We want to build a radio-controlled tracked mower for steep slopes. It's for contractors and hire fleets that look after road banks, orchards and solar farms. Today they send people up the bank with brushcutters, and people slip. The operator should stand on safe ground while the machine takes wet grass, dust, hidden stones and rain.

It has to cut 800 mm wide and work on slopes up to 45 degrees. I want at least 4 km/h, and a cutting height set from the remote, from 25 mm or lower up to 130 mm or higher. It should mow for two hours without a stop; there's no mains power out there. If the radio drops out on a bank it must stay where it is. Blade tips have to stay under the 96.5 m/s of the mower standards, and the cutter must stand still within 5 s of a stop command. To get under branches and panel rows, and onto the customers' trailers, keep it inside 1,500 mm long, 1,300 mm wide and 850 mm high. Those trailers carry 510 kg and people want to take two machines, so aim for 255 kg each. If that can't be done, tell me by how much we miss. Some fleets sling them off a truck with a crane. Electrics should be 24 V, to suit the chargers they own.

We expect to sell 300 a year. Parts and labour should come to about 6,500 euros a machine, so I don't want money tied up in big tools. How it's made and who makes it is up to you.

The designer's answer:

**What 45 degrees asks for**

The slope sets most of this machine, so I start there. My mass estimate comes to 293 kg, above the 255 kg asked, and I size everything for the heavier figure. On a 45 degree bank the weight pulls downhill with 293 × 9.81 × 0.707 = 2,032 N. Rolling drag of about 7% brings that to 2,174 N.

First, the source of power. Two hours at an average of 5 kW is 10 kWh. Sealed lead-acid batteries hold about 45 Wh/kg, so they alone would weigh over 220 kg, and a lithium pack that size eats too much of the 6,500 euros. It has to be petrol. A hydraulic drive would need only about 12 L/min at 150 bar for 3 kW, but its motors creep on a slope and would need brakes as well. I choose a 452 cc, 9.2 kW engine that drives the cutter and a 2.5 kW generator by belt, with an electric motor for each track. Steering is then a difference in speed. Two 12 V, 38 Ah lead-acid batteries buffer the supply. Lithium would be lighter, but the cost aim decides.

The track has a 60 mm pitch and the sprocket eleven teeth, so the cords run at a radius of 105 mm. The climb takes 2,174 × 0.105 / 2 = 114 N m per sprocket. With 200 N of wet clippings in the deck it takes (2,032 + 141) × 1.07 × 0.105 / 2 = 122 N m. A 1,500 W motor gives 5.1 N m at 2,800 rpm; through a 25:1 planetary gearbox at 92% that is 117 N m, which is 5 N m short. The drag is only guessed too, so I choose 1,800 W motors, whose 6.1 N m give 6.1 × 25 × 0.92 = 140 N m. The 180 N m peak is for turning, whose torque on a slope has still to be worked out, and the gearbox is rated at 200 N m. At that peak one track strand pulls 3.2 kN and the other 1.45 kN, with about 108 degrees between them. The output shaft sees some 3.0 kN of its permitted 4 kN. Each motor has a 12 N m spring-applied brake, which holds 300 N m at the sprocket when power or radio fails.

Reversing uphill pulls on both strands at the front idler, 2 × 1,087 = 2,174 N. The tension spring must outlast that or the track jumps a tooth. Mine is 8 mm wire, compressed 19.5 mm at 150 N/mm, which gives 2.9 kN. The drive's peak pulls 3.4 kN and moves the fork 3 mm, under half of what a jump takes. Two nuts on an M16 rod set it, and run back they let the idler fork slide in so that the track comes off.

**An 800 mm cut below the tip-speed limit**

Blades straight on the crankshaft at 3,200 rpm would run at 134 m/s. Two 410 mm rotors could turn fast enough within the limit, but they need two spindles and twice the bearings. One rotor, geared down from a 112 mm pulley to a 160 mm one, turns at 2,240 rpm. Its tips run at 37.3 × 2π × 0.4 = 94 m/s.

The two blades swing, so a stone folds them back. Each weighs about 0.33 kg with its centre 320 mm out, and pulls with nearly 6 kN. I don't hang that on a screw. A C45 steel bush has an 18 mm spigot in a reamed hole of the carrier bar. With its 11 mm bore the spigot's section is 157 mm², so it shears at 38 MPa. Steel skirts reach 5 mm below the blades at the sides and rear, and stand at least 8 mm outside the tips. The front has only slit rubber curtains, because tall grass must get in. Stones could fly out through the slits of a single one, so a second hangs behind it on the same bolts, with its slits 39 mm aside, half their pitch. The pair must still pass a thrown-object test.

**Raising a deck that carries the engine**

With the engine on the chassis, its belts would have to follow 65 mm of deck movement each way over 185 mm between shafts, and they would come off. So engine, generator, traction batteries and tank all ride on the deck. I estimate that as 1,150 N, plus 200 N of wet clippings.

Four bell cranks with arms of 95 and 73 mm turn 100 mm of actuator stroke into 130 mm of lift. The push needed is 1,350 × 95 / 73 = 1,760 N. One 1,500 N actuator falls short, so there is one on each side, and two 150 N gas springs help. The actuators' lead screws lock themselves. A cross shaft with two arms keeps left and right level.

Four 20 mm posts in acetal liners guide the deck. Across a 45 degree slope it leans on them with 955 N, clippings included. If two posts take it all at the lowest cut, 135 mm below the bushes, each bends by 64 N m. At its tapped foot that is 88 MPa.

**Frame and pieces at 300 a year**

This volume pays for jigs but not for press tools. The chassis is S235 box tube and laser-cut plate, welded. The 40 × 60 × 2 rails carry the track beams on 30 × 50 × 3 struts. Their worst case is a 45 degree traverse with all the weight on the lower track. Each of its two struts then takes 1,016 N square to the ground, 90 mm outboard of the rail, and 1,016 N along the ground, 291 mm below the strut's upper end. The two work against each other and leave 1,016 × 0.201 = 204 N m, or about 52 of S235's 235 MPa, which leaves room for shocks; the welds' fatigue is yet to be calculated. The lifting eyes are made for a pull from above, so a winch line gets its own 9.5 mm lug on each front bumper arm. If one lug takes the whole 2,174 N, 33 mm above the arm's middle and 20 mm outside it, the arm sees about 70 MPa. Body and deck are laser-cut sheet, mostly folded or rolled. Each body hoop has its three bends on one former, and its side holes go right through, so left and right are one piece.

The wheels are where tooling pays: eight idlers and eight rollers a machine make 2,400 of each a year. I have them gravity die cast in A356 and turned, at about a third of the weight of steel. All axles use the same 6204 bearings. The sprocket is investment cast in steel, so only its bore, end faces and keyway need cutting. Axles, spindle and pins are turned from C45; engine, gearboxes, motors, actuators, tracks and belts are bought.

**Wiring, assembly and service**

The electrics sit on a shelf at the rear, mostly under the tail cover, behind a hinged lid. A 250 A fuse and contactor feed two 100 A motor drivers; at a guessed 88% each motor draws 1,800 / (24 × 0.88) = 85 A. The stop button drops the contactor, stops the lift, sets the brakes, earths the ignition and makes the regulator brake the generator, which slows the cutter through the belts until a clutch-brake takes that over. Leads to the deck hang in loops from a bar under the lid, long enough for 130 mm of travel.

The chassis is welded and painted first, then gets its wheels, gearboxes, motors and cranks. The deck is wider than the gap between the rails, so it is built up on its own and raised in from below. Posts, cross shaft, links and actuators follow, then the tracks, the shelf and the body frame on four bolts. The fuel cap and main fuse are under the lid. Hood and tail cover come off with eight screws each, and the belts are changed through a hatch above and a pan below. Four M12 eyes take the slings; if only two carry, each sees 1.4 kN upward, provided a spreader keeps the slings upright and off the hood.

**Against the brief**

Two needs are missed and hold up the release: a sure hold on wet 45 degree grass, and a cutter that stands still while the engine starts.

- Cut 800 mm: met, 2 × (250 + 150).
- 45 degrees: drive torque met, 140 N m against 114 with a clean deck and 122 with 200 N of clippings. A clutch-brake of 5 kg would make that 124 N m. Motor heat on long climbs, grip, tipping and the engine's oil supply at that angle are to be tested; the engine's maker must also approve the angle. Climbing needs a grip of 2,174 / 2,032 = 1.07, more than rubber lugs can promise on wet grass, so there it takes a winch line from the top of the bank, hooked to both lugs at the nose. With the line on, the machine can mow up and down the bank but not across it. Until that winch is worked out, the climb on wet grass is missed.
- 4 km/h: met at 24 V, 2,800 / 25 × 0.66 × 60 / 1,000 = 4.4 on the batteries, and 5.0 with the generator running. On a long climb, with the batteries sagging, it isn't shown.
- Cutting height: met, 85 ± 65 = 20 to 150 mm, against 25 and 130.
- Two hours: to be tested. At 5 kW and 0.5 L/kWh the 7.1 L tank lasts 2.8 hours. The batteries' charge over two hours of climbs must be worked out too.
- Holding without radio: brake torque met, 300 N m against 107, or 114 with clippings, and the gearbox is good for 200; grip to be tested, and on wet grass missed. Standing still needs a grip of 2,032 / 2,032 = 1.0, so on wet grass the winch line must hold the machine too, from a winch that keeps it taut and locks by itself when the radio drops out. The model has no such winch; its pull, power, ground anchor and radio link have still to be worked out.
- Tip speed: met at the governed 3,200 rpm, 94 of 96.5 m/s. The governor may overshoot by no more than 2.8%, which is to be tested.
- Cutter stop within 5 s: to be tested with the clutch-brake; my estimate of 3.5 s holds only for braking through the generator.
- Size: met, about 1,320 × 1,142 mm, and 740 mm high with the throttle lever upright, inside 1,500 × 1,300 × 850.
- 255 kg: missed by about 38 kg as drawn, and by about 43 kg once a clutch-brake is on, for which I guess 5 kg. Closed skirts, deck ribs, solid tension sliders, the cross shaft and the larger motors cost part of that weight. Two machines will not go on one 510 kg trailer. Would you take one machine per trailer, or trailers that carry 2 × 298 = 596 kg?
- Crane slinging: provided for; to be proof-loaded.
- Rain and dust: not shown. Bearings are sealed and the board's cover has a rubber seal round the leads, but the cover's open corners must still be closed, and motors and drivers need a protection class and a spray test.
- 24 V: met, apart from the engine's own 12 V starter circuit and the 5 V control electronics.
- 6,500 euros: not costed, which must be done before release. Lead-acid batteries, tube and sheet without press tools, and shared wheels and bearings serve it.

Some weak spots stay open. A full-speed 45 degree climb takes 3 kW at the tracks, 3.7 kW with losses, more than the generator's 2.5 kW, so long climbs drain the batteries; it takes a larger generator or a slower climb, at about 3.3 km/h instead of the 4 asked. The tracks run outside the cut and leave 171 mm uncut beside a wall. Can your customers trim that by hand? Only 10 mm separates track and skirt, and grass will pack there; it needs a scraper, which isn't in the model yet. The gravest: there is no cutter clutch, so the starter turns the blades too and can cut anyone near them. A clutch-brake at the cutter's pulley must hold the cutter still until the remote engages it, and must make the 5 s stop, while the generator runs on with the engine. Above that pulley there are only 25 mm up to the platform, and the generator's belt runs through them, so the unit, the spindle's length and the platform's height have still to be worked out.

design.py (build123d, millimetres) builds the pieces and their assembly, and ends with product, the parts list, where each made piece names the folder of its shop programs. Its other words: bodies: what moves as one, the first standing still; joins: how the copies of a body hold; joints: a tree, each at 0 in the pose drawn; stops: copies that meet at the end of a range; loops: pins that close a linkage; couples: gears, screws, belts and cables; followers: pushed along until they touch; springs: their two ends; cables: drawn only; order: each copy with the way it comes from, and how far; show: about six seconds of the product at work; yearly: how many are made in a year; spec: the ratings, loads, sizes and flows of such a product; drives: what moves each axis. Part 1 of 4:

FILE: design.py
"""Radio-controlled tracked slope mower, 800 mm cut. x to the mower's left, y rearward, z up from the floor."""

import math

from build123d import *


# Stock
SKIN, SHEET, DECK_T, THIN_PLATE, CHEEK_T, PLATE, HEAVY, CARRIER_T, CRANK_T, BLOCK_T = 1.52, 1.9, 2.66, 3.04, 3.42, 4.76, 6.35, 7.94, 9.53, 12.7
RUBBER_T, PAD_T, PAD_SQUEEZE = 5, 10, 3
LEAD_IN, TRAY_PLAY, SEAT_OVER = 0.5, 3, 0.01
PITCH = {3: 0.5, 5: 0.8, 6: 1, 8: 1.25, 10: 1.5, 12: 1.75, 16: 2}
CLEAR = {3: 3.2, 5: 5.5, 6: 6.6, 8: 9, 10: 11, 12: 13, 16: 17}
TAPPING_D, TAPPING_PILOT, TAPPING_CLEAR, RIVET_NUT_D = 4.8, 3.8, 5.5, 11

# Tracks: 150 x 60 x 47 links, whose 2820 mm are the length of the cord line round sprocket and idlers
TRACK_X, TRACK_W, TRACK_LINKS, BELT_T, CORD, LUG_H = 496, 150, 47, 12, 8, 14
GUIDE_X, GUIDE_W, GUIDE_H = 18.5, 17, 24
IDLER_R, ROLLER_R = 105, 70
IDLER_Z, ROLLER_Z = LUG_H + BELT_T + IDLER_R, LUG_H + BELT_T + ROLLER_R
AXLES = [(7, IDLER_Z), (340, ROLLER_Z), (590, ROLLER_Z), (993, IDLER_Z)]
DRIVE_Y, DRIVE_Z = 853, 350
TEETH, ROOT_R, TIP_R, SPROCKET_W, SPROCKET_WEB, SPROCKET_RIM_R, SPROCKET_PHASE = 11, 97, 108.5, 16, 8, 80, 76
BOSS_D, BOSS_IN, BOSS_OUT = 52, 40, 11
SHAFT_D, KEY_W, KEY_H, KEY_SEAT, KEYWAY, KEY_L, SPROCKET_KEY_L = 25, 8, 7, 4, 3.3, 20, 45  # DIN 6885 A

# Wheel units; widths count from the middle of the track, the wheels' own from WHEEL_SEAT
AXLE_D, AXLE_COLLAR_D, AXLE_HALF, AXLE_THREAD = 20, 26, 65, 19  # bearing 6204
BEARING_D, BEARING_W, BEARING_IN = 47, 14, 14  # bearing 6204
HOUSING_D, HOUSING_HALF, CIRCLIP_T, CIRCLIP_GROOVE = 58, 33, 1.75, 1.85  # DIN 472
WHEEL_SEAT = BEARING_IN + BEARING_W
RIM_IN, RIM_OUT, WEB_IN, WEB_OUT, HUB_STEP, HUB_FACE, HUB_R, NOSE_R = 1, 26, 10, 18, 32, 38, 30, 14
WHEEL_WASHER_D, SHAFT_WASHER_D = 55, 38

# Track beams and tensioners
BEAM_W, BEAM_WALL, BEAM_TOP, BEAM_LOW, BEAM_MID = 40, 5, 180, 81, 138
BEAM_FRONT, BLOCK_Y, BEAM_STEP, BEAM_END = 262, 670, 845, 950
SLIDE_Z = BEAM_TOP - BEAM_W / 2
CHEEK_X = BEAM_W / 2 + CHEEK_T / 2
SLEEVE_Y, SLEEVE_L, SLEEVE_BORE, TENSION_TRAVEL = 313, 140, 30.5, 30
FORK_Y, FORK_END, FORK_BORE, SLIDER_W, SLIDER_R, SLIDER_Y, SLIDER_HOLE = 55, 228, 30.1, 30, 2, 223, 60
SPRING_D, SPRING_WIRE, SPRING_L, SPRING_FREE, SPRING_COILS, TENSION_ROD_L, TENSION_NUT = 40, 8, 100, 119.5, 8.5, 215, 8
NUTS_FORWARD, NUTS_BACK = 8, 50
FORK_L = SLEEVE_Y - TENSION_TRAVEL - FORK_Y
SLIDER_END = BLOCK_Y - 3 * TENSION_NUT - NUTS_BACK - SPRING_L - 2 * THIN_PLATE
GUARD_Y, GUARD_Z, GUARD_PITCH, RUNNER_D, RUNNER_DROP, RUNNER_FLAT, RUNNER_R, RUNNER_TIP = (180, 760), 102, 40, 8, 47, 56, 12, 22

# Chassis
RAIL_IN, RAIL_W, RAIL_H, RAIL_WALL, RAIL_TOP, RAIL_FRONT, RAIL_END = 366, 40, 60, 2, 320, -110, 790
RAIL_X, RAIL_Z = RAIL_IN + RAIL_W / 2, RAIL_TOP - RAIL_H / 2
CROSS_Y = (RAIL_FRONT + RAIL_W / 2, 725)
REAR_TUBE_W, REAR_TUBE_AT = 30, (975, 295)
STRUT_Y, STRUT_W, STRUT_L, STRUT_WALL, STRUT_ANGLE, STRUT_Z = (410, 725), 30, 50, 3, 51, 291
BUMPER_W, BUMPER_Y, BUMPER_Z, BUMPER_X, BUMPER_R, BUMPER_TIP = 25, -180, 321, 547, 90, 38
ARM_W, ARM_Z, ARM_END, EYE_Y, EYE_BOSS_D = 30, 319, 80, -15, 20
WINCH_Y, WINCH_Z, WINCH_HOLE = -140, 352, 13
ARM_X = RAIL_IN + RAIL_W + ARM_W / 2
REAR_EYE = (280, CROSS_Y[1] + (RAIL_W + EYE_BOSS_D) / 2)  # under the lid
DRIVE_X = RAIL_IN - CRANK_T
GEARBOX_L, GEARBOX_BOLTS, GEARBOX_PILOT, MOTOR_BOLTS, MOTOR_SQUARE, MOTOR_FLANGE, GEAR_RATIO = 125, 92, 80, 114, 134, 10, 25
MOTOR_NECK, STATOR_L, BRAKE_L = 44, 90, 36
STATOR_MID = MOTOR_NECK + STATOR_L / 2

# Deck, at 85 mm cut height
LIFT, CUT_Z, DECK_Z, DECK_HALF, DECK_FRONT, DECK_CORNER, DECK_END, SKIRT_Z = 65, 85, 190, 411, -143, 592, 840, 80
DECK_UNDER = DECK_Z - DECK_T
DECK_TAIL = DECK_HALF - (DECK_END - DECK_CORNER)
SKIRT_IN, SKIRT_MID = DECK_HALF - DECK_T, (DECK_UNDER + SKIRT_Z) / 2
CURTAIN_W, CURTAIN_TOP, CURTAIN_FLAT, CURTAIN_R, CURTAIN_CURL, CURTAIN_SLITS, SLIT_PITCH, SLIT_Z = 790, 268, 72, 190, 35, 9, 78.5, 210
CURTAIN_BOLTS, CURTAIN_BOLT_Z = [(k - 5) * 76 for k in range(11)], 257
FLAP_W, FLAP_H, FLAP_BOLTS = 310, 76, (-135, -45, 45, 135)
RIB_L, RIB_H, RIB_KNEE, LUG_RIB_IN, SPINDLE_RIB_Y, DOUBLER_W = 670, 40, 85, 125, 64, 170
SHIELD_Y, SHIELD_RETURN, SHIELD_H = 135, 28, 185
TRAY_X, TRAY_Y, BATTERY = 243, 430, (106, 222, 171)
TRAY_TOP = DECK_Z + SKIN + BATTERY[2]
TANK_FITTINGS_X, TANK_CAP_Y, TANK_OUTLET_Y = -21, 150, -180
STRAP_X, STRAP_W, STRAP_LEG, STRAP_FOOT, TERMINAL_X, TERMINAL_Y = 215, 30, 228, 246, 30, 88
POSTS, POST_D, POST_L, POST_CAP_D, POST_BUSH_D, POST_BUSH_L, POST_THREAD = [(300, 1), (150, 689)], 20, 203, 34, 32, 65, 24
POST_FOOT_D, POST_ARM_H, LINER_D, LINER_BORE, LINER_FLANGE_D, LINER_FLANGE_T = 70, 50, 25, 21, 30, 2

# Engine, generator and cutter
ENGINE_Y, CUTTER_Y, GENERATOR_Y, CYLINDER_TURN = 235, 420, 559, 52
PLATFORM_Z, PLATFORM_HALF, PLATFORM_FRONT, PLATFORM_END, PLATFORM_FOOT = 260, 150, 115, 650, 184
PLATFORM_BOLTS = [(x, y) for x in (171, -171) for y in (150, 390, 610)]
ENGINE_BOLTS, CRANKSHAFT_D, CRANKSHAFT_L, CRANK_KEY = 144, 25.4, 80, 6.35  # SAE J609 mounting and shaft extension
GENERATOR_BOLTS, GENERATOR_FLANGE, BELT_SLOT = [(x, y) for x in (88, -88) for y in (45, -45)], (204, 156, 8), 30
HATCH, HATCH_Y, BELT_COVER_BOLTS, BELT_VENTS, BELT_VENT_Z = (210, 74), 419, (-122, 122), 12, 222
PULLEY_OPENING, PAN_H, PAN_BOLTS = (130, 150), 26, (-90, 90)
JACK_X, JACK_Y, JACK_Z = 90, 672, 206
CUTTER_BELTS_Z, GENERATOR_BELT_Z, ENGINE_PULLEY_D, CUTTER_PULLEY_D, GENERATOR_PULLEY_D = (207, 222), 243, 112, 160, 80  # ISO 4183 SPA grooves
SILENCER_AT, SILENCER_END, STUB_D, STUB_L = (-185, 75), -180, 24.5, 25
PIPE_D, PIPE_WALL, PIPE_R, PIPE_ANGLE, PIPE_END, PIPE_MID, PIPE_LAP = 28, 1.5, 56, 60, 42, 50, 13
SPINDLE_BEARING_D, SPINDLE_BEARING_W, SPINDLE_BEARINGS_Z, SPINDLE_LOW, SPINDLE_TOP = 52, 15, (126, 176), 103, 226  # bearing 6205
SPINDLE_BODY_D, SPINDLE_FLANGE_D, SPINDLE_FLANGE_T, SPINDLE_BOLTS, SPINDLE_LIP, SPINDLE_RIM = 68, 110, 12, 66, 4, 196
SPINDLE_KEYS_Z, SPINDLE_THREAD, SPINDLE_GROOVE = (114.5, 213), 22, 2.15
SPINDLE_SEAT = DECK_UNDER - PLATE
CARRIER_Z, CARRIER_HUB_D, CARRIER_SPIGOT_D, BLADE_PIVOT, BLADE_L, BLADE_W, BLADE_BEVEL = 90.3, 60, 54, 250, 150, 70, 25
BLADE_BUSH_D, BLADE_FLANGE_D, BLADE_BUSH_Z, BLADE_SPIGOT_D, BLADE_SCREW_L = 26, 40, 81.5, 18, 40
BLADE_BUSH_L = CARRIER_Z + CARRIER_T - LEAD_IN - BLADE_BUSH_Z

# Lift linkage
PIVOT_Y, PIVOT_Z, CRANK_UP, CRANK_OUT, CRANK_IN = (165, 569), 341, 73, 95, 313
CRANK_HUB_D, CRANK_HUB_IN, CRANK_HUB_L, PIVOT_D, PIVOT_BUSH_D, PIVOT_LUG_X = 30, 310, 30, 16, 20, 376
PIN_D, PIN_HOLE, PIN_HEAD_D, PIN_HEAD_T, PIN_GROOVE_D, PIN_GROOVE_W, PIN_TIP, PIN_PLAY = 11.9, 12.2, 18, 2, 9, 1.15, 3.6, 0.4
PIVOT_GROOVE_AT, PIVOT_GROOVE_W, PIVOT_TIP, PIVOT_THREAD = PIVOT_LUG_X - CRANK_HUB_IN + PIN_PLAY / 2, 1.35, 4.5, 21
BAR_W, BAR_X, BAR_Z, BAR_TAIL = 25, 338, PIVOT_Z + CRANK_UP, 14
BAR_PIN_L = BAR_X + BAR_W / 2 - CRANK_IN
LINK_GAP, LINK_BACK, DECK_PIN_Z = 0.6, 13, 208
LINK_L = math.hypot(LINK_BACK, PIVOT_Z - DECK_PIN_Z)
LINK_PIN_L = CRANK_T + LINK_GAP + HEAVY
DECK_LUG_Y = [y + CRANK_OUT - LINK_BACK for y in PIVOT_Y]
ACTUATOR_Z, TRUNNION_Y, BARREL_D, BARREL_HOLE, ACTUATOR_NOSE, ACTUATOR_EYE, STROKE = 469, 417, 22, 12.5, 552, 745, 100
COUPLING_L, PUSH_ROD_L, FLOAT_D, FLOAT_WIRE, FLOAT_L, FLOAT_FREE, FLOAT_COILS = 36, 120, 20, 2.5, 55, 62, 9
GAS_TOP, GAS_FOOT, GAS_X, GAS_EYE_W, GAS_SPACER = (250, BAR_Z), (497, 342), 362.5, 10, 7
GAS_TILT = math.degrees(math.atan2(GAS_TOP[1] - GAS_FOOT[1], GAS_FOOT[0] - GAS_TOP[0]))

# The cross shaft, which keeps the deck's two sides level
ROCKER_X, ROCKER_AT, ROCKER_TUBE_AT, ROCKER_TUBE_DIP, ROCKER_TUBE_W = 262, (-48, RAIL_Z), 29, 30, 30
SHORT_LINK_L = math.hypot(LINK_BACK, RAIL_Z - DECK_PIN_Z)

# Body
HOOP_W, HOOP_WALL, HOOP_R, HOOP_FOOT, HOOP_FRONT_L, HOOP_REAR_L, HOOP_TIP = 30, 2, 102, 70, 549, 442, 70
HOOD_SLOPE, TAIL_SLOPE, TAIL_WRAP = 15, 10, 130
HOOP_X, HOOP_OUT, PANEL_X = RAIL_IN + HOOP_W / 2, HOOP_R + HOOP_W / 2, RAIL_IN + HOOP_W
NOSE_AT, BODY_BOLT_Y, FOOT_SLEEVE_D, HOOP_BOLT_AT = (-31, RAIL_TOP + HOOP_OUT), 15, 14, 42
HOOD_FRONT, HOOD_END, HOOD_HALF, HOOD_STEP_X, HOOD_DROP, CROWN_X, CROWN_FOOT_X = -31, 552, 395, 362.5, 22, 164, 213
HOOD_HOLES, TAIL_SCREWS = (-12, 114, 264, 414, 536), (-425, -275, -60)
VENTS, VENT_FIRST, VENT_PITCH, VENT_W, VENT_X, VENT_L, VENT_GROW, VENT_SLANT = 5, 90, 32, 19, 330, 60, 4.5, 0.42
INTAKE_V, INTAKE_W, INTAKE_H, GRILLE_W, GRILLE_H, GRILLE_SLOTS, GRILLE_PITCH, GRILLE_SLOT = 297, 256, 40, 248, 14, 20, 11, 6.5
NOSE_OUT, NOSE_LAP, NOSE_WRAP, CHIN_L, CHIN_SLOT, CHIN_SLOT_AT = HOOP_OUT - HOOD_DROP, 25, 90, 95, (624, 8), 72
CHIN_NOTCHES, CHIN_NOTCH_PITCH = 9, 76
LAMP_X, LAMP_Y, LAMP_Z, LAMP, LAMP_SCREWS, WINDOW_W, WINDOW_LOW, WINDOW_HIGH = 236, -118, 449, (150, 32, 36), 60, 158, -9, 23.5
LID_FRONT, HINGE_V, LID_GAP, LID_HALF, LID_DROP, LID_APEX_X, LID_BAR_V, LID_BAR_W = -490, -120, 2.5, 358, 18, 188, -400, 20
LID_TILT = math.degrees(math.atan2(LID_DROP, HINGE_V - LID_FRONT))
HINGE_X, HINGE_L, HINGE_R, HINGE_LEAF, HINGE_SCREW, LID_OPEN = (298, 0, -298), 64, 5.5, 2, (21, 17), 100
STOP_AT, ANTENNA_AT, KEY_AT = (0, -30), (-130, -42), (-328, -26)
SOCKET_AT, THROTTLE_AT, THROTTLE_SCREWS = (761, 573), (686, 650), [(-18, -22), (30, -26)]
THROTTLE_LEAN, THROTTLE_SWING = 46, 70
CLAWS = [
    [(943, 597), (905, 547), (895, 550), (856, 527), (818, 502), (843, 537), (839, 539), (887, 556), (876, 565), (912, 575)],
    [(952, 560), (921, 517), (904, 516), (902, 511), (876, 507), (857, 480), (871, 509), (860, 513), (902, 529), (892, 535), (922, 538)],
    [(950, 513), (928, 487), (912, 487), (885, 460), (897, 483), (887, 488), (914, 496), (908, 501), (928, 502)],
]

# Electrics shelf
SHELF_Z, SHELF_FRONT, SHELF_END, SHELF_LIP, SHELF_BOLTS = 437, 765, 1000, 28, (800, 930)
SHELF_BOLT_Z = SHELF_Z + 17
BOARD, BOARD_CORNER, BOARD_Y, BOARD_Z = (200, 110, 1.6), 3, 905, SHELF_Z - SHEET + 10
BOARD_HOLES = [(x, y) for x in (-95, 0, 95) for y in (-28, 50)]
BOARD_PLUGS = {"supply": 90, "contactor": 76, "left lift": 62, "lamps": 48, "left driver": 30, "receiver": 7, "right driver": -16, "stop": -34, "key": -48, "engine": -68, "right lift": -88}
COVER_HALF, COVER_L, COVER_H, COVER_SCREWS = 108, 136, 52, [(x, y) for x in (121, -121) for y in (-45, 45)]
COVER_GAP, LEAD_Z = 26, BOARD_Z + BOARD[2] + 4
BUS_Y, BUS_SCREWS, BUS_PITCH, BUS_TOP = 986, (-68, 68), 22, 30
FUSE_STUD_Y, FUSE_BAR_T, FUSE_H = -30, 3, 10
GUTTER_V, GUTTER_W, GUTTER_H, GUTTER_HALF = -132, 115, 14, 392
DRIVER_X, DRIVER_Y, DRIVER_SCREWS = 186, 915, [(x, y) for x in (-32, 32) for y in (-67, 67)]
CONTACTOR_AT, REGULATOR_AT, STARTER_AT, STARTER = (292, 812), (292, 925), (-292, 885), (87, 150, 105)
CONTACTOR_SCREWS, REGULATOR_SCREWS, RECEIVER_SCREWS, STARTER_FOOT = (-34, 34), (-45, 45), (-38, 38), 96
FUSE_BOX_AT, FUSE_BOX_H, FUSE_BOX_SCREWS, STARTER_POSTS = (292, 854), 24, (-30, 30), [(30, 60), (30, -60)]
CABLE_BAR_AT, CLIP_T, CLIP_TAB, CLIPS = (0, -250, -20), 2, 8, {"plus": (275, 13), "minus": (205, 13), "generator": (120, 15), "engine": (-195, 15)}
PLUS_LOOP, MINUS_LOOP, GENERATOR_LOOP, ENGINE_LOOP = (281, 480, 500), (236, 575, 480), (67, 500, 505), (-140, 580, 470)  # where the leads to the deck stand upright

SIDES = (1, -1)
UP, DOWN, REAR, FRONT, LEFT, RIGHT = (0, 0, 1), (0, 0, -1), (0, 1, 0), (0, -1, 0), (1, 0, 0), (-1, 0, 0)
ON, UNDER = (Align.CENTER, Align.CENTER, Align.MIN), (Align.CENTER, Align.CENTER, Align.MAX)
CUT = Mode.SUBTRACT


def polar(centre, radius, angle):
    return (centre[0] + radius * math.cos(math.radians(angle)), centre[1] + radius * math.sin(math.radians(angle)))


def square(size):
    return [(x * size / 2, y * size / 2) for x in SIDES for y in SIDES]


def at(x, y, z, way=UP, turn=0):
    """A place whose z points along way."""
    return Location(Plane((x, y, z), x_dir=REAR if way[0] else (1, 0, 0), z_dir=way)) * Rot(0, 0, turn)


def out(side):
    return (side, 0, 0)


# Centres of the hoop's three bends, and the sloping planes that lie on it
APEX_AT = polar(NOSE_AT, HOOP_FRONT_L, HOOD_SLOPE)
TAIL_AT = polar(APEX_AT, HOOP_REAR_L, -TAIL_SLOPE)
TAIL_END = 90 - TAIL_SLOPE - TAIL_WRAP
HOOP_BOLT = polar(polar(TAIL_AT, HOOP_R, TAIL_END), HOOP_BOLT_AT, TAIL_END - 90)
HOOD = Location((0, *polar(NOSE_AT, HOOP_OUT, 90 + HOOD_SLOPE)), (HOOD_SLOPE, 0, 0))
TAIL = Location((0, *polar(TAIL_AT, HOOP_OUT, 90 - TAIL_SLOPE)), (-TAIL_SLOPE, 0, 0))
TAIL_FOOT = TAIL * Pos(0, 0, -HOOP_OUT) * Rot(-TAIL_WRAP, 0, 0) * Pos(0, 15, HOOP_OUT)
HINGE = TAIL * Pos(0, HINGE_V, SKIN + HINGE_R)
WING = TAIL * Pos(0, HINGE_V, SKIN) * Rot(LID_TILT, 0, 0)
HOOP_PILOTS = [*[HOOD * Pos(0, v) for v in HOOD_HOLES[1:]], *[TAIL * Pos(0, v) for v in TAIL_SCREWS], TAIL_FOOT]
PANEL_SCREWS = [
    polar(polar(APEX_AT, -36, HOOD_SLOPE), HOOP_R + 3, 90 + HOOD_SLOPE),
    *[polar(polar(TAIL_AT, v, -TAIL_SLOPE), HOOP_R + 3, 90 - TAIL_SLOPE) for v in (-390, -195, -2)],
    polar(TAIL_AT, HOOP_R + 3, -12),
]


def outline(corners):
    """A face through corners (x, y) or (x, y, radius)."""
    if sum(a[0] * b[1] - a[1] * b[0] for a, b in zip(corners, corners[1:] + corners[:1])) < 0:
        corners = corners[::-1]
    arcs, ends = [], []
    for before, corner, after in zip(corners[-1:] + corners[:-1], corners, corners[1:] + corners[:1]):
        point, radius = Vector(corner[:2]), sum(corner[2:])
        a, b = (Vector(before[:2]) - point).normalized(), (Vector(after[:2]) - point).normalized()
        half = math.radians(a.get_angle(b)) / 2
        ends.append([point + way * (radius / math.tan(half)) for way in (a, b)])
        crown = point + (a + b).normalized() * (radius / math.sin(half) - radius) if radius else None
        arcs.append([Edge.make_three_point_arc(ends[-1][0], crown, ends[-1][1])] if radius else [])
    return Face(Wire([e for arc, one, two in zip(arcs, ends, ends[1:] + ends[:1]) for e in (*arc, Edge.make_line(one[1], two[0]))]))


def band(points, t):
    """The section of sheet t thick, folded along a middle line with an inside radius of t."""
    ways = [(Vector(b) - Vector(a)).normalized() for a, b in zip(points, points[1:])]
    left, right = [], []
    for point, a, b in zip(points, ways[:1] + ways, ways + ways[-1:]):
        shift, turn = Vector(0, 0, 1).cross(a + b) * (t / 2 / (1 + a.dot(b))), a.cross(b).Z
        for side, corners in ((1, left), (-1, right)):
            p = Vector(point) + shift * side
            corners.append((p.X, p.Y, 0 if abs(turn) < 1e-6 else t if turn * side > 0 else 2 * t))
    return outline(left + right[::-1])


def mirrored(half):
    """Corners on one side of the y axis, followed by their mirror images."""
    return half + [(-p[0], *p[1:]) for p in half[::-1]]


def tube(w, h, wall):
    """The section of a box tube."""
    with BuildSketch(mode=Mode.PRIVATE) as section:
        RectangleRounded(w, h, wall + 1.5)
        RectangleRounded(w - 2 * wall, h - 2 * wall, 1.5, mode=CUT)
    return section.sketch


def wrap(circles):
    """The face inside a belt that runs anticlockwise round circles (x, y, radius)."""
    angles, edges = leaving(circles), []
    for circle, after, start, end in zip(circles, circles[1:] + circles[:1], angles[-1:] + angles, angles):
        edges.append(Edge.make_three_point_arc(*[polar(circle, circle[2], start + (end - start) % 360 * f) for f in (0, 0.5, 1)]))
        edges.append(Edge.make_line(polar(circle, circle[2], end), polar(after, after[2], end)))
    return Face(Wire(edges))


def leaving(circles):
    """The angle at which such a belt leaves each circle."""
    return [math.degrees(math.atan2(b[1] - a[1], b[0] - a[0]) + math.asin((a[2] - b[2]) / math.dist(a[:2], b[:2]))) - 90 for a, b in zip(circles, circles[1:] + circles[:1])]


def tapped(d, depth):
    """A blind tapped hole from z = 0 down, with its pilot drilled three pitches deeper."""
    core, floor = round(d - PITCH[d] + 0.01, 1) / 2, depth + 3 * PITCH[d]
    return Solid.revolve(Plane.XZ * outline([(0, 0), (d / 2, 0), (d / 2, -depth), (core, -depth), (core, -floor), (0, -floor - 0.6 * core)]), 360, Axis.Z)


def rims(part, least=0):
    """The round edges on a turned piece's two end faces."""
    ends = part.edges().filter_by(GeomType.CIRCLE).group_by(Axis.Z)
    return [e for e in ends[0] + ends[-1] if e.radius > least]


def holes(points, d):
    """Round holes in the sketch that is open."""
    with Locations(*points):
        Circle(d / 2, mode=CUT)


def through(points, d, way=UP):
    """Round holes through the part that is open."""
    with Locations(*[at(*p, way) for p in points]):
        Hole(d / 2)


# ---------------------------------------------------------------- Chassis


def make_rail():
    with BuildPart() as rail:
        extrude(tube(RAIL_W, RAIL_H, RAIL_WALL), RAIL_END - RAIL_FRONT)
        through([(HOOP_X - RAIL_X, 0, RAIL_END - BODY_BOLT_Y)], RIVET_NUT_D, REAR)
    return rail.part


def make_cross_tube():
    with BuildPart() as cross:
        extrude(tube(RAIL_W, RAIL_H, RAIL_WALL), RAIL_IN, both=True)
    return cross.part


def make_rear_tube():
    with BuildPart() as rear:
        extrude(tube(REAR_TUBE_W, REAR_TUBE_W, RAIL_WALL), DRIVE_X, both=True)
    return rear.part


def strut_length():
    return (STRUT_Z - BEAM_TOP) / math.sin(math.radians(STRUT_ANGLE))


def make_strut():
    """Mitred to lie against the rail at z = 0 and to stand on the beam at the far end."""
    with BuildPart() as strut:
        extrude(tube(STRUT_W, STRUT_L, STRUT_WALL), 2 * strut_length(), both=True)
        split(bisect_by=Plane(Rot(0, -STRUT_ANGLE, 0)), keep=Keep.TOP)
        split(bisect_by=Plane(Pos(0, 0, strut_length()) * Rot(0, 90 - STRUT_ANGLE, 0)), keep=Keep.BOTTOM)
    return strut.part


def make_bumper():
    reach = BUMPER_R + BUMPER_TIP
    with BuildPart() as bumper:
        with BuildLine() as path:
            FilletPolyline((-BUMPER_X, reach), (-BUMPER_X, 0), (BUMPER_X, 0), (BUMPER_X, reach), radius=BUMPER_R)
        sweep(at(-BUMPER_X, reach, 0, FRONT) * tube(BUMPER_W, BUMPER_W, RAIL_WALL), path.line)
    return bumper.part


def make_bumper_arm():
    with BuildPart() as arm:
        extrude(tube(ARM_W, ARM_W, RAIL_WALL), ARM_END - BUMPER_Y - BUMPER_W / 2)
        through([(0, 0, ARM_END - EYE_Y)], EYE_BOSS_D, REAR)
    return arm.part


def make_eye_boss():
    return disc(EYE_BOSS_D, 12, ARM_W)  # M12


def make_winch_lug():
    """Lies against the outer side of a bumper arm and takes the shackle of a winch line."""
    return lug(CRANK_T, WINCH_Z - ARM_Z + ARM_W / 2 - 2, (-22, 22), 16, WINCH_HOLE)


def make_drive_plate():
    """Carries the gearbox, the shelf and the hoop's rear foot. The origin is the sprocket's axis."""
    front, rear, low, top = CROSS_Y[1] + RAIL_W / 2, SHELF_END - 18, RAIL_TOP - RAIL_H + 8, SHELF_Z + SHELF_LIP + 3
    with BuildPart() as plate:
        with BuildSketch(Plane.YZ):
            with Locations((-DRIVE_Y, -DRIVE_Z)):
                add(outline([(front, low), (SHELF_END, low, 15), (SHELF_END, RAIL_TOP, 15), (rear, DRIVE_Z, 15), (rear, top, 15), (front + 35, top, 15), (front, RAIL_TOP, 15)]))
            holes([(0, 0)], GEARBOX_PILOT + 0.3)
            holes(square(GEARBOX_BOLTS), CLEAR[10])
            holes([(HOOP_BOLT[0] - DRIVE_Y, HOOP_BOLT[1] - DRIVE_Z)], CLEAR[8])
            holes([(y - DRIVE_Y, SHELF_BOLT_Z - DRIVE_Z) for y in SHELF_BOLTS], 6)
        extrude(amount=CRANK_T / 2, both=True)
    return plate.part


def lug(t, drop, foot, top, d):
    """A plate lug with a hole d at the origin, whose foot lies drop below it."""
    with BuildPart() as plate:
        with BuildSketch(Plane.YZ):
            add(outline([(foot[0], -drop), (foot[1], -drop), (top + 1, top, top - 1), (-top - 1, top, top - 1)]))
            holes([(0, 0)], d)
        extrude(amount=t / 2, both=True)
    return plate.part


def make_pivot_lug():
    return lug(CRANK_T, PIVOT_Z - RAIL_TOP, (-25, 48), 17, CLEAR[10])


def make_gas_spring_lug():
    return lug(CRANK_T, GAS_FOOT[1] - RAIL_TOP, (-18, 18), 13, 8)


def make_actuator_lug():
    foot = CROSS_Y[1] - ACTUATOR_EYE
    return lug(PLATE, ACTUATOR_Z - RAIL_TOP, (foot - RAIL_W / 2 + 2, foot + RAIL_W / 2 - 2), 15, PIN_HOLE)


def make_post_arm():
    """Reaches from the front cross tube to a post's bush"""
    with BuildPart() as arm:
        Box(HEAVY, POSTS[0][1] - POST_BUSH_D / 2 - CROSS_Y[0] - RAIL_W / 2, POST_ARM_H, align=(Align.CENTER, Align.MIN, Align.CENTER))
    return arm.part


def make_post_bush():
    with BuildPart() as bush:
        Cylinder(POST_BUSH_D / 2, POST_BUSH_L, align=ON)
        Hole(LINER_D / 2)
        chamfer(rims(bush), LEAD_IN)
    return bush.part


def make_post_liner():
    """Lets a post slide dry. The origin is under its flange"""
    with BuildPart() as liner:
        Cylinder(LINER_FLANGE_D / 2, LINER_FLANGE_T, align=ON)
        Cylinder(LINER_D / 2 + 0.04, POST_BUSH_L, align=UNDER)
        Hole(LINER_BORE / 2)
        chamfer(rims(liner), LEAD_IN)
    return liner.part


# ---------------------------------------------------------------- Track beams, wheels and sprockets


def make_beam_cheek():
    """The origin is on the floor, under y = 0."""
    rear_y, rear_z = AXLES[3]
    sleeve_end, under = SLEEVE_Y + SLEEVE_L, BEAM_TOP - BEAM_W
    with BuildPart() as cheek:
        with BuildSketch(Plane.YZ):
            add(outline([(BEAM_FRONT, BEAM_LOW, 8), (BEAM_STEP, BEAM_LOW, 15), (BEAM_STEP, under + 6, 8), (rear_y - 62, under + 6, 8), (rear_y - 30, rear_z - 39, 30),
                         (rear_y + 39, rear_z - 39, 36), (rear_y + 39, BEAM_TOP - 6, 30), (BLOCK_Y, BEAM_TOP - 6, 3), (BLOCK_Y, BEAM_MID, 3), (sleeve_end, BEAM_MID, 3),
                         (sleeve_end, under + 12, 3), (SLEEVE_Y, under + 12, 3), (SLEEVE_Y, BEAM_MID, 3), (BEAM_FRONT, BEAM_MID, 3)]))
            with Locations(*AXLES[1:3]):
                Circle(HOUSING_D / 2 + 8)
            holes(AXLES[1:], HOUSING_D + 0.3)
            holes([(GUARD_Y[1] + s * GUARD_PITCH / 2, GUARD_Z) for s in SIDES], CLEAR[8])
        extrude(amount=CHEEK_T / 2, both=True)
    return cheek.part


def make_beam_cap():
    with BuildPart() as cap:
        Box(BEAM_W, BLOCK_Y - BEAM_FRONT - 10, THIN_PLATE, align=UNDER)
    return cap.part


def make_beam_tube():
    with BuildPart() as beam:
        extrude(tube(BEAM_W, BEAM_W, STRUT_WALL), BEAM_END - BLOCK_Y - BLOCK_T)
    return beam.part


def slider_tube(length, bore):
    """Box tube whose bore is broached to take the slider."""
    with BuildPart() as sleeve:
        extrude(tube(BEAM_W, BEAM_W, BEAM_WALL), length)
        with BuildSketch():
            RectangleRounded(bore, bore, 1.5)
        extrude(amount=length, mode=CUT)
    return sleeve.part


def make_sleeve():
    return slider_tube(SLEEVE_L, SLEEVE_BORE)


def make_rod_block():
    with BuildPart() as block:
        with BuildSketch():
            RectangleRounded(BEAM_W, BEAM_W, 3)
            holes([(0, 0)], 16)
        extrude(amount=BLOCK_T)
    return block.part


def make_fork_cheek():
    """The origin is on the floor, under y = 0."""
    y, z = AXLES[0]
    with BuildPart() as cheek:
        with BuildSketch(Plane.YZ):
            add(outline([(y - 39, z - 39, 36), (110, z - 39, 20), (130, BEAM_LOW, 20), (FORK_END, BEAM_LOW, 15), (FORK_END, BEAM_TOP - 6, 5), (y - 39, BEAM_TOP - 6, 36)]))
            holes([(y, z)], HOUSING_D + 0.3)
            holes([(GUARD_Y[0] + s * GUARD_PITCH / 2, GUARD_Z) for s in SIDES], CLEAR[8])
        extrude(amount=CHEEK_T / 2, both=True)
    return cheek.part


def make_fork_tube():
    return slider_tube(FORK_L, FORK_BORE)


def make_slider():
    """Solid bright bar; the tension rod's tip runs in the hole in its rear end."""
    with BuildPart() as slider:
        with BuildSketch():
            RectangleRounded(SLIDER_W, SLIDER_W, SLIDER_R)
        extrude(amount=SLIDER_END - SLIDER_Y)
        with Locations((0, 0, SLIDER_END - SLIDER_Y)):
            Hole(CLEAR[16] / 2, SLIDER_HOLE)
    return slider.part


def disc(d, bore, t):
    with BuildPart() as ring:
        with BuildSketch():
            Circle(d / 2)
            if bore:
                holes([(0, 0)], bore)
        extrude(amount=t)
    return ring.part


def make_spring_washer():
    return disc(SPRING_D, CLEAR[16], THIN_PLATE)


def make_tension_spring():
    return disc(SPRING_D, SPRING_D - 2 * SPRING_WIRE, SPRING_L)


def make_guard_plate():
    with BuildPart() as plate:
        with BuildSketch(Plane.YZ):
            add(outline(mirrored([(26, -RUNNER_DROP - 2, 3), (26, -26, 6), (36, -16, 6), (36, 16, 6)])))
            holes([(s * GUARD_PITCH / 2, 0) for s in SIDES], CLEAR[8])
        extrude(amount=PLATE / 2, both=True)
    return plate.part


def runner_path():
    corner = RUNNER_FLAT / 2 + RUNNER_R * math.tan(math.radians(22.5))
    tip = polar((corner, 0), corner - RUNNER_FLAT / 2 + RUNNER_TIP, 45)
    return mirrored([tip, (corner, 0)])


def make_guard_runner():
    """A skid beside the guide lugs, which keeps the track on its wheels."""
    with BuildPart() as runner:
        with BuildLine(Plane.YZ) as path:
            FilletPolyline(*runner_path(), radius=RUNNER_R)
        with BuildSketch(Plane((0, *runner_path()[0]), z_dir=(0, 1, 1))):
            Circle(RUNNER_D / 2)
        sweep(path=path.line)
    return runner.part


def make_bearing_housing():
    with BuildPart() as housing:
        Cylinder(HOUSING_D / 2, 2 * HOUSING_HALF)
        Hole(BEARING_D / 2)  # 6204, H7
        with Locations(*[(0, 0, s * (WHEEL_SEAT + CIRCLIP_GROOVE / 2)) for s in SIDES]):
            Cylinder(BEARING_D / 2 + 1.25, CIRCLIP_GROOVE, mode=CUT)
        chamfer(rims(housing), LEAD_IN)
    return housing.part


def make_axle():
    with BuildPart() as axle:
        Cylinder(AXLE_D / 2 - 0.015, 2 * AXLE_HALF)
        Cylinder((AXLE_D + SEAT_OVER) / 2, 2 * WHEEL_SEAT - 1)  # 6204, k5
        Cylinder(AXLE_COLLAR_D / 2, 2 * BEARING_IN)
        chamfer(rims(axle), LEAD_IN)
        with Locations(at(0, 0, AXLE_HALF), at(0, 0, -AXLE_HALF, DOWN)):
            add(tapped(8, AXLE_THREAD), mode=CUT)
    return axle.part


def wheel_section(radius, rim, boss, stock=0):
    """Half the section of a cast wheel; stock stands on the faces that are turned."""
    inner, lean, mid = radius - rim, stock * 0.35, (WEB_IN + WEB_OUT) / 2
    tread = [(radius + stock, RIM_IN), *[(radius + stock + lean, mid)] * bool(stock), (radius + stock, RIM_OUT)]
    hub = [(boss + 0.7, WEB_OUT, 2), (boss - stock / 20, HUB_STEP + stock), (HUB_R + stock + lean, HUB_STEP + stock, stock), (HUB_R + stock, HUB_FACE + stock)]
    return [(0, -stock), (NOSE_R - 0.5 - stock / 20, -stock), (NOSE_R, WEB_IN, 3), (inner - 1, WEB_IN, 3), (inner, RIM_IN), *tread, (inner, RIM_OUT), (inner - 1, WEB_OUT, 3), *hub, (0, HUB_FACE + stock)]


IDLER, ROLLER = (IDLER_R, 18, 45), (ROLLER_R, 14, 37)


def wheel(sizes):
    with BuildPart() as cast:
        with BuildSketch(Plane.XZ):
            add(outline(wheel_section(*sizes)))
        revolve(axis=Axis.Z)
        Hole(AXLE_D / 2)
        chamfer([e for e in cast.edges().filter_by(GeomType.CIRCLE) if abs(e.radius - AXLE_D / 2) < 0.01], LEAD_IN)
    return cast.part


def make_idler_wheel():
    return wheel(IDLER)


def make_roller():
    return wheel(ROLLER)


def make_wheel_washer():
    return disc(WHEEL_WASHER_D, CLEAR[8], THIN_PLATE)


def make_shaft_washer():
    return disc(SHAFT_WASHER_D, CLEAR[10], CARRIER_T)


def keyway(bore=SHAFT_D, w=KEY_W, deep=KEYWAY):
    """A DIN 6885 keyway through a hub of the part that is open, toward +x."""
    Box(bore / 2 + deep, w, 400, align=(Align.MIN, Align.CENTER, Align.CENTER), mode=CUT)


def sprocket_casting(stock=0):
    with BuildPart() as sprocket:
        with BuildSketch():
            Circle(ROOT_R)
            with PolarLocations(0, TEETH):
                add(outline([(ROOT_R - 3, -14), (TIP_R, -5, 3), (TIP_R, 5, 3), (ROOT_R - 3, 14)]))
            with PolarLocations(0, 4, 45):
                add(outline([(35, -9, 8), (62, -27, 10), (71, 0, 40), (62, 27, 10), (35, 9, 8)]), mode=CUT)
        extrude(amount=SPROCKET_W / 2, both=True)
        with BuildSketch(Plane.XZ):
            for s in SIDES:
                add(outline([(0, s * SPROCKET_WEB / 2), (SPROCKET_RIM_R - 4, s * SPROCKET_WEB / 2, 4), (SPROCKET_RIM_R + 1, s * (SPROCKET_W / 2 + 1)), (0, s * (SPROCKET_W / 2 + 1))]))
        revolve(axis=Axis.Z, mode=CUT)
        with Locations((0, 0, -BOSS_IN - stock)):
            Cylinder(BOSS_D / 2, BOSS_IN + BOSS_OUT + 2 * stock, align=ON)
        fillet([e for e in sprocket.edges().filter_by(GeomType.CIRCLE) if abs(e.radius - BOSS_D / 2) < 0.01 and abs(e.center().Z) < SPROCKET_W / 2], 3)
    return sprocket.part


def make_sprocket():
    with BuildPart() as sprocket:
        add(sprocket_casting())
        Hole(SHAFT_D / 2)
        chamfer([e for e in rims(sprocket) if e.radius < SHAFT_D], LEAD_IN)
        keyway()
    return sprocket.part


# ---------------------------------------------------------------- Deck and cutter


def make_deck_plate():
    """The origin is on the floor, under y = 0. The front lip carries the curtain."""
    mid, front = DECK_Z - DECK_T / 2, DECK_FRONT + DECK_T / 2
    with BuildPart() as deck:
        with BuildSketch(Plane.XY.offset(DECK_UNDER)):
            add(outline(mirrored([(DECK_HALF, DECK_FRONT + 10, 3), (DECK_HALF, DECK_CORNER, 6), (DECK_TAIL, DECK_END, 6)])))
            with Locations((0, ENGINE_Y)):
                RectangleRounded(*PULLEY_OPENING, 40, mode=CUT)
            holes([(0, CUTTER_Y)], SPINDLE_BODY_D + 0.3)
            holes([(x, CUTTER_Y + y) for x, y in square(SPINDLE_BOLTS)], CLEAR[8])
            holes(PLATFORM_BOLTS + [(x, ENGINE_Y) for x in PAN_BOLTS], RIVET_NUT_D)
            holes([(s * STRAP_X, TRAY_Y + e * STRAP_FOOT) for s in SIDES for e in SIDES], CLEAR[8])
            holes([(s * x, y) for s in SIDES for x, y in POSTS], CLEAR[10])
        extrude(amount=DECK_T)
        extrude(Plane.YZ * band([(front, CURTAIN_TOP), (front, mid), (front + 20, mid)], DECK_T), CURTAIN_W / 2, both=True)
        through([(x, 0, CURTAIN_BOLT_Z) for x in CURTAIN_BOLTS], CLEAR[6], REAR)
    return deck.part


def make_skirt():
    """The two skirts meet at the rear, so that steel closes the sides and the back of the cutter to 5 mm below the blades, 8 mm or more outside their tips."""
    x, y, mitre = DECK_HALF - DECK_T / 2, DECK_END - DECK_T / 2, DECK_T / 2 * math.tan(math.radians(22.5))
    with BuildPart() as skirt:
        extrude(band([(x, DECK_FRONT), (x, DECK_CORNER - mitre), (DECK_TAIL - mitre, y), (0, y)], DECK_T), SKIRT_MID - SKIRT_Z, both=True)
        through([(x, 0, 0) for x in FLAP_BOLTS if x > 0], CLEAR[6], REAR)
    return skirt.part


def rib(corners):
    """A plate that hangs across the deck from z = 0."""
    with BuildPart() as plate:
        with BuildSketch(Plane.XZ):
            add(outline(corners))
        extrude(amount=THIN_PLATE / 2, both=True)
    return plate.part


# A rib's end that braces a skirt down to 12 mm above the blades
KNEE = [(SKIRT_IN, 0), (SKIRT_IN, -RIB_KNEE), (SKIRT_IN - 12, -RIB_KNEE, 4), (SKIRT_IN - 65, -RIB_H, 20)]


def make_deck_rib():
    return rib(mirrored([(RIB_L / 2, 0), (RIB_L / 2, -15, 5), (RIB_L / 2 - 60, -RIB_H, 20)]))


def make_spindle_rib():
    return rib(mirrored(KNEE))


def make_lug_rib():
    return rib([*KNEE, (LUG_RIB_IN + 50, -RIB_H, 20), (LUG_RIB_IN, -12, 5), (LUG_RIB_IN, 0)])


def make_spindle_doubler():
    """Leads the spindle's loads into the ribs on each side of it"""
    with BuildPart() as doubler:
        with BuildSketch():
            RectangleRounded(DOUBLER_W, 2 * SPINDLE_RIB_Y - THIN_PLATE, 6)
            holes([(0, 0)], SPINDLE_BODY_D + 0.3)
            holes(square(SPINDLE_BOLTS), CLEAR[8])
        extrude(amount=PLATE)
    return doubler.part


def make_jack_lug():
    return lug(CRANK_T, JACK_Z - DECK_Z, (-20, 20), 13, 8)  # its M8 screw pushes the platform forward


def make_heat_shield():
    """Stands between the silencer and the tank"""
    with BuildPart() as shield:
        extrude(band(mirrored([(BATTERY[0] / 2, SHIELD_RETURN), (BATTERY[0] / 2, 0)]), SKIN), SHIELD_H, dir=UP)
    return shield.part


def make_tail_pipe():
    """Leads the exhaust over the right rail and out through the open bay, at every cut height. The origin is its inlet"""
    tangent = PIPE_R * math.tan(math.radians(PIPE_ANGLE / 2))
    low = (PIPE_END + tangent, 0)
    high = polar(low, PIPE_MID + 2 * tangent, PIPE_ANGLE)
    with BuildPart() as pipe:
        with BuildLine(Plane.XZ) as path:
            FilletPolyline((0, 0), low, high, polar(high, PIPE_END + tangent, 0), radius=PIPE_R)
        with BuildSketch(Plane.YZ):
            Circle(PIPE_D / 2)
            holes([(0, 0)], PIPE_D - 2 * PIPE_WALL)
        sweep(path=path.line)
    return pipe.part


def make_deck_lug():
    return lug(CRANK_T, DECK_PIN_Z - DECK_Z, (-26, 26), 17, PIN_HOLE)


def pan(w, length, h, t):
    """A folded pan, w x length outside, with its floor from z = 0 to t and its corners left open; h is negative for walls that hang down."""
    with BuildPart() as folded:
        for plane, across, along in ((Plane.XZ, w, length), (Plane.YZ, length, w)):
            extrude(plane * band(mirrored([(across / 2 - t / 2, h), (across / 2 - t / 2, t / 2)]), t), along / 2 - 2.5 * t, both=True)
    return folded.part


def make_tray():
    return pan(BATTERY[0] + 2 * SKIN + TRAY_PLAY, 2 * BATTERY[1] + 2 * SKIN + TRAY_PLAY, 22, SKIN)


def strap(leg, foot, h, hole):
    """A hat-shaped strap whose feet lie on z = 0 and whose crown is h above them."""
    with BuildPart() as hat:
        extrude(Plane.YZ * band(mirrored([(foot + 13, SHEET / 2), (leg, SHEET / 2), (leg, h + SHEET / 2)]), SHEET), STRAP_W / 2, both=True)
        through([(0, e * foot, 0) for e in SIDES], hole)
    return hat.part


def make_strap():
    return strap(STRAP_LEG, STRAP_FOOT, TRAY_TOP - DECK_Z + PAD_T - PAD_SQUEEZE, CLEAR[8])


def make_strap_pad():
    with BuildPart() as pad:
        Box(STRAP_W, 2 * BATTERY[1] - 30, PAD_T, align=UNDER)
    return pad.part


def slit_curtain(count, ahead):
    """It hangs so far ahead of the deck's lip. The origin is on the lip, at the middle of the top edge. The flat sheet has the curl that it takes in use"""
    with BuildPart() as curtain:
        with Locations((0, -ahead, 0)):
            Box(CURTAIN_W, RUBBER_T, CURTAIN_FLAT, align=(Align.CENTER, Align.MAX, Align.MAX))
        revolve(curtain.faces().sort_by(Axis.Z)[0], Axis((0, CURTAIN_R, -CURTAIN_FLAT), (1, 0, 0)), CURTAIN_CURL)
        slits = [((k - (count - 1) / 2) * SLIT_PITCH, 0, SLIT_Z - CURTAIN_TOP) for k in range(count)]
        with Locations(*slits):
            Box(3, 200, 200, align=UNDER, mode=CUT)
        through(slits, 8, REAR)
        through([(x, 0, CURTAIN_BOLT_Z - CURTAIN_TOP) for x in CURTAIN_BOLTS], CLEAR[6], REAR)
    return curtain.part


def make_curtain():
    return slit_curtain(CURTAIN_SLITS, RUBBER_T)


def make_inner_curtain():
    """Its strips cover the slits of the curtain in front of it."""
    return slit_curtain(CURTAIN_SLITS + 1, 0)


def make_rear_flap():
    """Trails behind the skirts and stops what is thrown under their edge"""
    with BuildPart() as flap:
        with BuildSketch(Plane.XZ):
            with Locations((0, 12 - FLAP_H / 2)):
                RectangleRounded(FLAP_W, FLAP_H, 5)
            holes([(x, 0) for x in FLAP_BOLTS], CLEAR[6])
        extrude(amount=-RUBBER_T)
    return flap.part

def make_platform():
    """The belt chamber. Two jack screws slide it on its slotted feet to tension the cutter belts. The origin is on its top face, over y = 0."""
    mid, foot = -DECK_T / 2, DECK_Z - PLATFORM_Z + DECK_T / 2
    length, centre = PLATFORM_END - PLATFORM_FRONT, (PLATFORM_END + PLATFORM_FRONT) / 2
    with BuildPart() as platform:
        extrude(Plane.XZ.offset(-centre) * band(mirrored([(PLATFORM_FOOT, foot), (PLATFORM_HALF, foot), (PLATFORM_HALF, mid)]), DECK_T), length / 2 - 6, both=True)
        extrude(Plane.YZ * band([(PLATFORM_FRONT, foot + 2), (PLATFORM_FRONT, mid), (PLATFORM_END, mid), (PLATFORM_END, foot + 2)], DECK_T), PLATFORM_HALF - 6, both=True)
        with BuildSketch():
            with Locations((0, GENERATOR_Y)):
                SlotCenterToCenter(BELT_SLOT, GENERATOR_PULLEY_D + 14, rotation=90)
            with Locations(*PLATFORM_BOLTS):
                SlotCenterToCenter(BELT_SLOT, CLEAR[8], rotation=90)
            with Locations((0, HATCH_Y)):
                RectangleRounded(*HATCH, 20)
        extrude(amount=DECK_Z - PLATFORM_Z, mode=CUT)
        through([(0, ENGINE_Y, 0)], 60)
        through([(x, ENGINE_Y + y, 0) for x, y in square(ENGINE_BOLTS)], CLEAR[8])
        through([(x, GENERATOR_Y + y, 0) for x, y in GENERATOR_BOLTS] + [(x, HATCH_Y, 0) for x in BELT_COVER_BOLTS], RIVET_NUT_D)
        with BuildSketch(Plane.XZ.offset(-PLATFORM_FRONT)):
            with Locations((0, BELT_VENT_Z - PLATFORM_Z)):
                with GridLocations(14, 1, BELT_VENTS, 1):
                    SlotOverall(36, 6, 90)
        extrude(amount=DECK_T, both=True, mode=CUT)
    return platform.part


def make_belt_cover():
    """Closes the hatch through which a hand lifts the belts over the cutter's and the generator's pulleys."""
    with BuildPart() as cover:
        with BuildSketch():
            RectangleRounded(2 * BELT_COVER_BOLTS[1] + 28, HATCH[1] + 14, 8)
            holes([(x, 0) for x in BELT_COVER_BOLTS], CLEAR[8])
        extrude(amount=SKIN)
    return cover.part


def hat_box(half, length, h, foot, t, front_gap=1):
    """A folded cover, h high, on two feet that lie on z = 0."""
    top = h - t / 2
    with BuildPart() as cover:
        extrude(Plane.XZ * band(mirrored([(half + foot, t / 2), (half, t / 2), (half, top)]), t), length / 2 - 2 * t, both=True)
        extrude(Plane.YZ * band([(-length / 2, front_gap), (-length / 2, top), (length / 2, top), (length / 2, 1)], t), half - 2 * t, both=True)
    return cover.part


def make_pulley_pan():
    """Closes the deck under the crankshaft. With it off, the engine pulley drops out and the belts pass under the shaft's end."""
    with BuildPart() as cover:
        add(hat_box(PULLEY_OPENING[0] / 2 + 5, PULLEY_OPENING[1] + 10, PAN_H, 34, SHEET))
        through([(x, 0, 0) for x in PAN_BOLTS], CLEAR[8])
    return cover.part


def make_spindle_housing():
    """The origin is the shoulder under the lower bearing."""
    low, high = SPINDLE_BEARINGS_Z
    with BuildPart() as housing:
        with Locations((0, 0, -SPINDLE_LIP)):
            Cylinder(SPINDLE_BODY_D / 2, SPINDLE_RIM - low + SPINDLE_LIP, align=ON)
        with Locations((0, 0, SPINDLE_SEAT - low)):
            Cylinder(SPINDLE_FLANGE_D / 2, SPINDLE_FLANGE_T, align=UNDER)
        Hole(SPINDLE_BEARING_D / 2 - 3.5)
        Cylinder(SPINDLE_BEARING_D / 2 - 0.008, 100, align=ON, mode=CUT)  # 6205, M7
        with Locations((0, 0, high - low + SPINDLE_BEARING_W)):
            Cylinder(SPINDLE_BEARING_D / 2 + 1.5, SPINDLE_GROOVE, align=ON, mode=CUT)  # DIN 472
        chamfer(rims(housing), LEAD_IN)
        through([(x, y, 0) for x, y in square(SPINDLE_BOLTS)], 8)
    return housing.part


def key_seat(d, z, w=KEY_W, length=KEY_L, deep=KEY_SEAT):
    """A DIN 6885 seat in a shaft of the part that is open, toward +x."""
    with BuildSketch(Plane((d / 2 - deep, 0, z), x_dir=UP, z_dir=(1, 0, 0)), mode=Mode.PRIVATE) as seat:
        SlotOverall(length, w)
    extrude(seat.sketch, deep, mode=CUT)


def make_spindle():
    """The origin is its lower end."""
    low, high = (z - SPINDLE_LOW for z in SPINDLE_BEARINGS_Z)
    length = SPINDLE_TOP - SPINDLE_LOW
    with BuildPart() as spindle:
        Cylinder(SHAFT_D / 2 - 0.015, length, align=ON)
        with Locations((0, 0, low + 0.5)):
            Cylinder((SHAFT_D + SEAT_OVER) / 2, high - low + SPINDLE_BEARING_W - 1, align=ON)  # 6205, k5
        with Locations((0, 0, low + SPINDLE_BEARING_W)):
            Cylinder(SHAFT_D / 2 + 3, high - low - SPINDLE_BEARING_W, align=ON)
        chamfer(rims(spindle), LEAD_IN)
        with Locations(at(0, 0, length), at(0, 0, 0, DOWN)):
            add(tapped(10, SPINDLE_THREAD), mode=CUT)
        for z in SPINDLE_KEYS_Z:
            key_seat(SHAFT_D, z - SPINDLE_LOW)
    return spindle.part


def make_carrier():
    with BuildPart() as carrier:
        with BuildSketch():
            add(outline(mirrored([(50, -48, 100), (BLADE_PIVOT + 28, -25, 18), (BLADE_PIVOT + 28, 25, 18), (50, 48, 100)])))
            holes([(0, 0)], CARRIER_SPIGOT_D + 0.3)
            holes([(s * BLADE_PIVOT, 0) for s in SIDES], BLADE_SPIGOT_D)
        extrude(amount=CARRIER_T)
    return carrier.part


def make_carrier_hub():
    top = SPINDLE_BEARINGS_Z[0] - CARRIER_Z
    with BuildPart() as hub:
        Cylinder(CARRIER_SPIGOT_D / 2, CARRIER_T, align=ON)
        with Locations((0, 0, CARRIER_T)):
            Cylinder(CARRIER_HUB_D / 2, top - CARRIER_T - 6, align=ON)
        Cylinder(SHAFT_D / 2 + 4.2, top, align=ON)
        Hole(SHAFT_D / 2)
        Cylinder(SHAFT_WASHER_D / 2 + 2, SPINDLE_LOW - 1 - CARRIER_Z, align=ON, mode=CUT)
        chamfer([e for e in rims(hub) if not SHAFT_D / 2 + 1 < e.radius < SHAFT_D / 2 + 5], LEAD_IN)
        keyway()
    return hub.part


def make_blade():
    """Swings on its bush and cuts on both edges. Its end is an arc about the bush, so no swing takes it outside the 800 mm cut."""
    land = (PLATE + 1) / math.tan(math.radians(BLADE_BEVEL))
    with BuildPart() as blade:
        with BuildSketch():
            add(outline([(-26, -23, 20), (35, -23, 10), (55, -BLADE_W / 2), (BLADE_L + 1, -BLADE_W / 2), (BLADE_L + 1, BLADE_W / 2), (55, BLADE_W / 2), (35, 23, 10), (-26, 23, 20)]))
            Circle(BLADE_L, mode=Mode.INTERSECT)
            holes([(0, 0)], BLADE_BUSH_D + 0.4)
        extrude(amount=PLATE)
        with BuildSketch(Plane.YZ):
            for s in SIDES:
                add(outline([(s * BLADE_W / 2, 0), (s * BLADE_W / 2, PLATE + 1), (s * (BLADE_W / 2 - land), PLATE + 1)]))
        extrude(amount=BLADE_L, mode=CUT)
    return blade.part


def make_blade_bush():
    """Its spigot sits in a reamed hole of the carrier and takes the blade's 6 kN of pull; the screw only clamps."""
    with BuildPart() as bush:
        Cylinder(BLADE_FLANGE_D / 2, CUT_Z - BLADE_BUSH_Z, align=ON)
        Cylinder(BLADE_BUSH_D / 2, CARRIER_Z - BLADE_BUSH_Z, align=ON)
        Cylinder(BLADE_SPIGOT_D / 2 - 0.04, BLADE_BUSH_L, align=ON)
        chamfer(rims(bush), LEAD_IN)
        with Locations(at(0, 0, 0, DOWN)):
            CounterSinkHole(CLEAR[10] / 2, 11.2, counter_sink_angle=90)  # ISO 10642 M10
    return bush.part


def make_post():
    with BuildPart() as post:
        Cylinder(POST_D / 2, POST_L, align=ON)
        with Locations(at(0, 0, 0, DOWN)):
            add(tapped(10, POST_THREAD), mode=CUT)
    return post.part


def make_post_foot():
    return disc(POST_FOOT_D, CLEAR[10], PLATE)  # stiffens the deck under a post


def make_post_cap():
    return disc(POST_CAP_D, 0, THIN_PLATE)


# ---------------------------------------------------------------- Lift linkage


def make_crank_plate():
    with BuildPart() as crank:
        with BuildSketch(Plane.YZ):
            add(wrap([(0, 0, CRANK_HUB_D / 2 + 7), (CRANK_OUT, 0, 14), (0, CRANK_UP, 14)]))
            add(outline([(14, 14, 10), (CRANK_OUT - 27, 9, 5), (9, CRANK_UP - 18, 5)]), mode=CUT)
            holes([(0, 0)], CRANK_HUB_D + 0.2)
            holes([(CRANK_OUT, 0), (0, CRANK_UP)], PIN_HOLE)
        extrude(amount=CRANK_T / 2, both=True)
    return crank.part


def make_crank_hub():
    with BuildPart() as hub:
        Cylinder(CRANK_HUB_D / 2, CRANK_HUB_L, align=ON)
        Hole(PIVOT_BUSH_D / 2)
        chamfer(rims(hub), LEAD_IN)
    return hub.part


def make_crank_pivot():
    """The origin is the face that is bolted to the lug."""
    with BuildPart() as pivot:
        Cylinder(PIVOT_BUSH_D / 2, PIVOT_GROOVE_AT - CRANK_HUB_L - PIN_PLAY, align=ON)
        Cylinder(PIVOT_D / 2 - 0.04, PIVOT_GROOVE_AT + PIVOT_TIP, align=ON)
        with Locations((0, 0, PIVOT_GROOVE_AT)):
            add(disc(PIVOT_BUSH_D, 12, PIVOT_GROOVE_W), mode=CUT)  # DIN 6799
        chamfer(rims(pivot), LEAD_IN)
        with Locations(at(0, 0, 0, DOWN)):
            add(tapped(10, PIVOT_THREAD), mode=CUT)
    return pivot.part


def flat_link(length):
    with BuildPart() as link:
        with BuildSketch(Plane.YZ):
            with Locations((0, length / 2)):
                SlotCenterToCenter(length, 27, rotation=90)
            holes([(0, 0), (0, length)], PIN_HOLE)
        extrude(amount=HEAVY / 2, both=True)
    return link.part


def make_link():
    return flat_link(LINK_L)


def make_short_link():
    return flat_link(SHORT_LINK_L)


def make_cross_shaft():
    with BuildPart() as shaft:
        extrude(tube(ROCKER_TUBE_W, ROCKER_TUBE_W, RAIL_WALL), ROCKER_X - CRANK_T / 2, both=True)
    return shaft.part


def make_rocker_arm():
    """Welded to each end of the cross shaft, which hangs below the arm's line so that the silencer passes it with the belts fully taken up. The origin is its pivot."""
    shaft = polar((0, 0), ROCKER_TUBE_AT, -ROCKER_TUBE_DIP)
    with BuildPart() as arm:
        with BuildSketch(Plane.YZ):
            add(wrap([(0, 0, 15), (*shaft, 23), (CRANK_OUT, 0, 14)]))
            holes([(0, 0), (CRANK_OUT, 0)], PIN_HOLE)
            holes([shaft], 10)  # vents the tube
        extrude(amount=CRANK_T / 2, both=True)
    return arm.part


def make_rocker_lug():
    return lug(HEAVY, ROCKER_AT[0] - CROSS_Y[0] - RAIL_W / 2, (-24, 24), 14, PIN_HOLE)
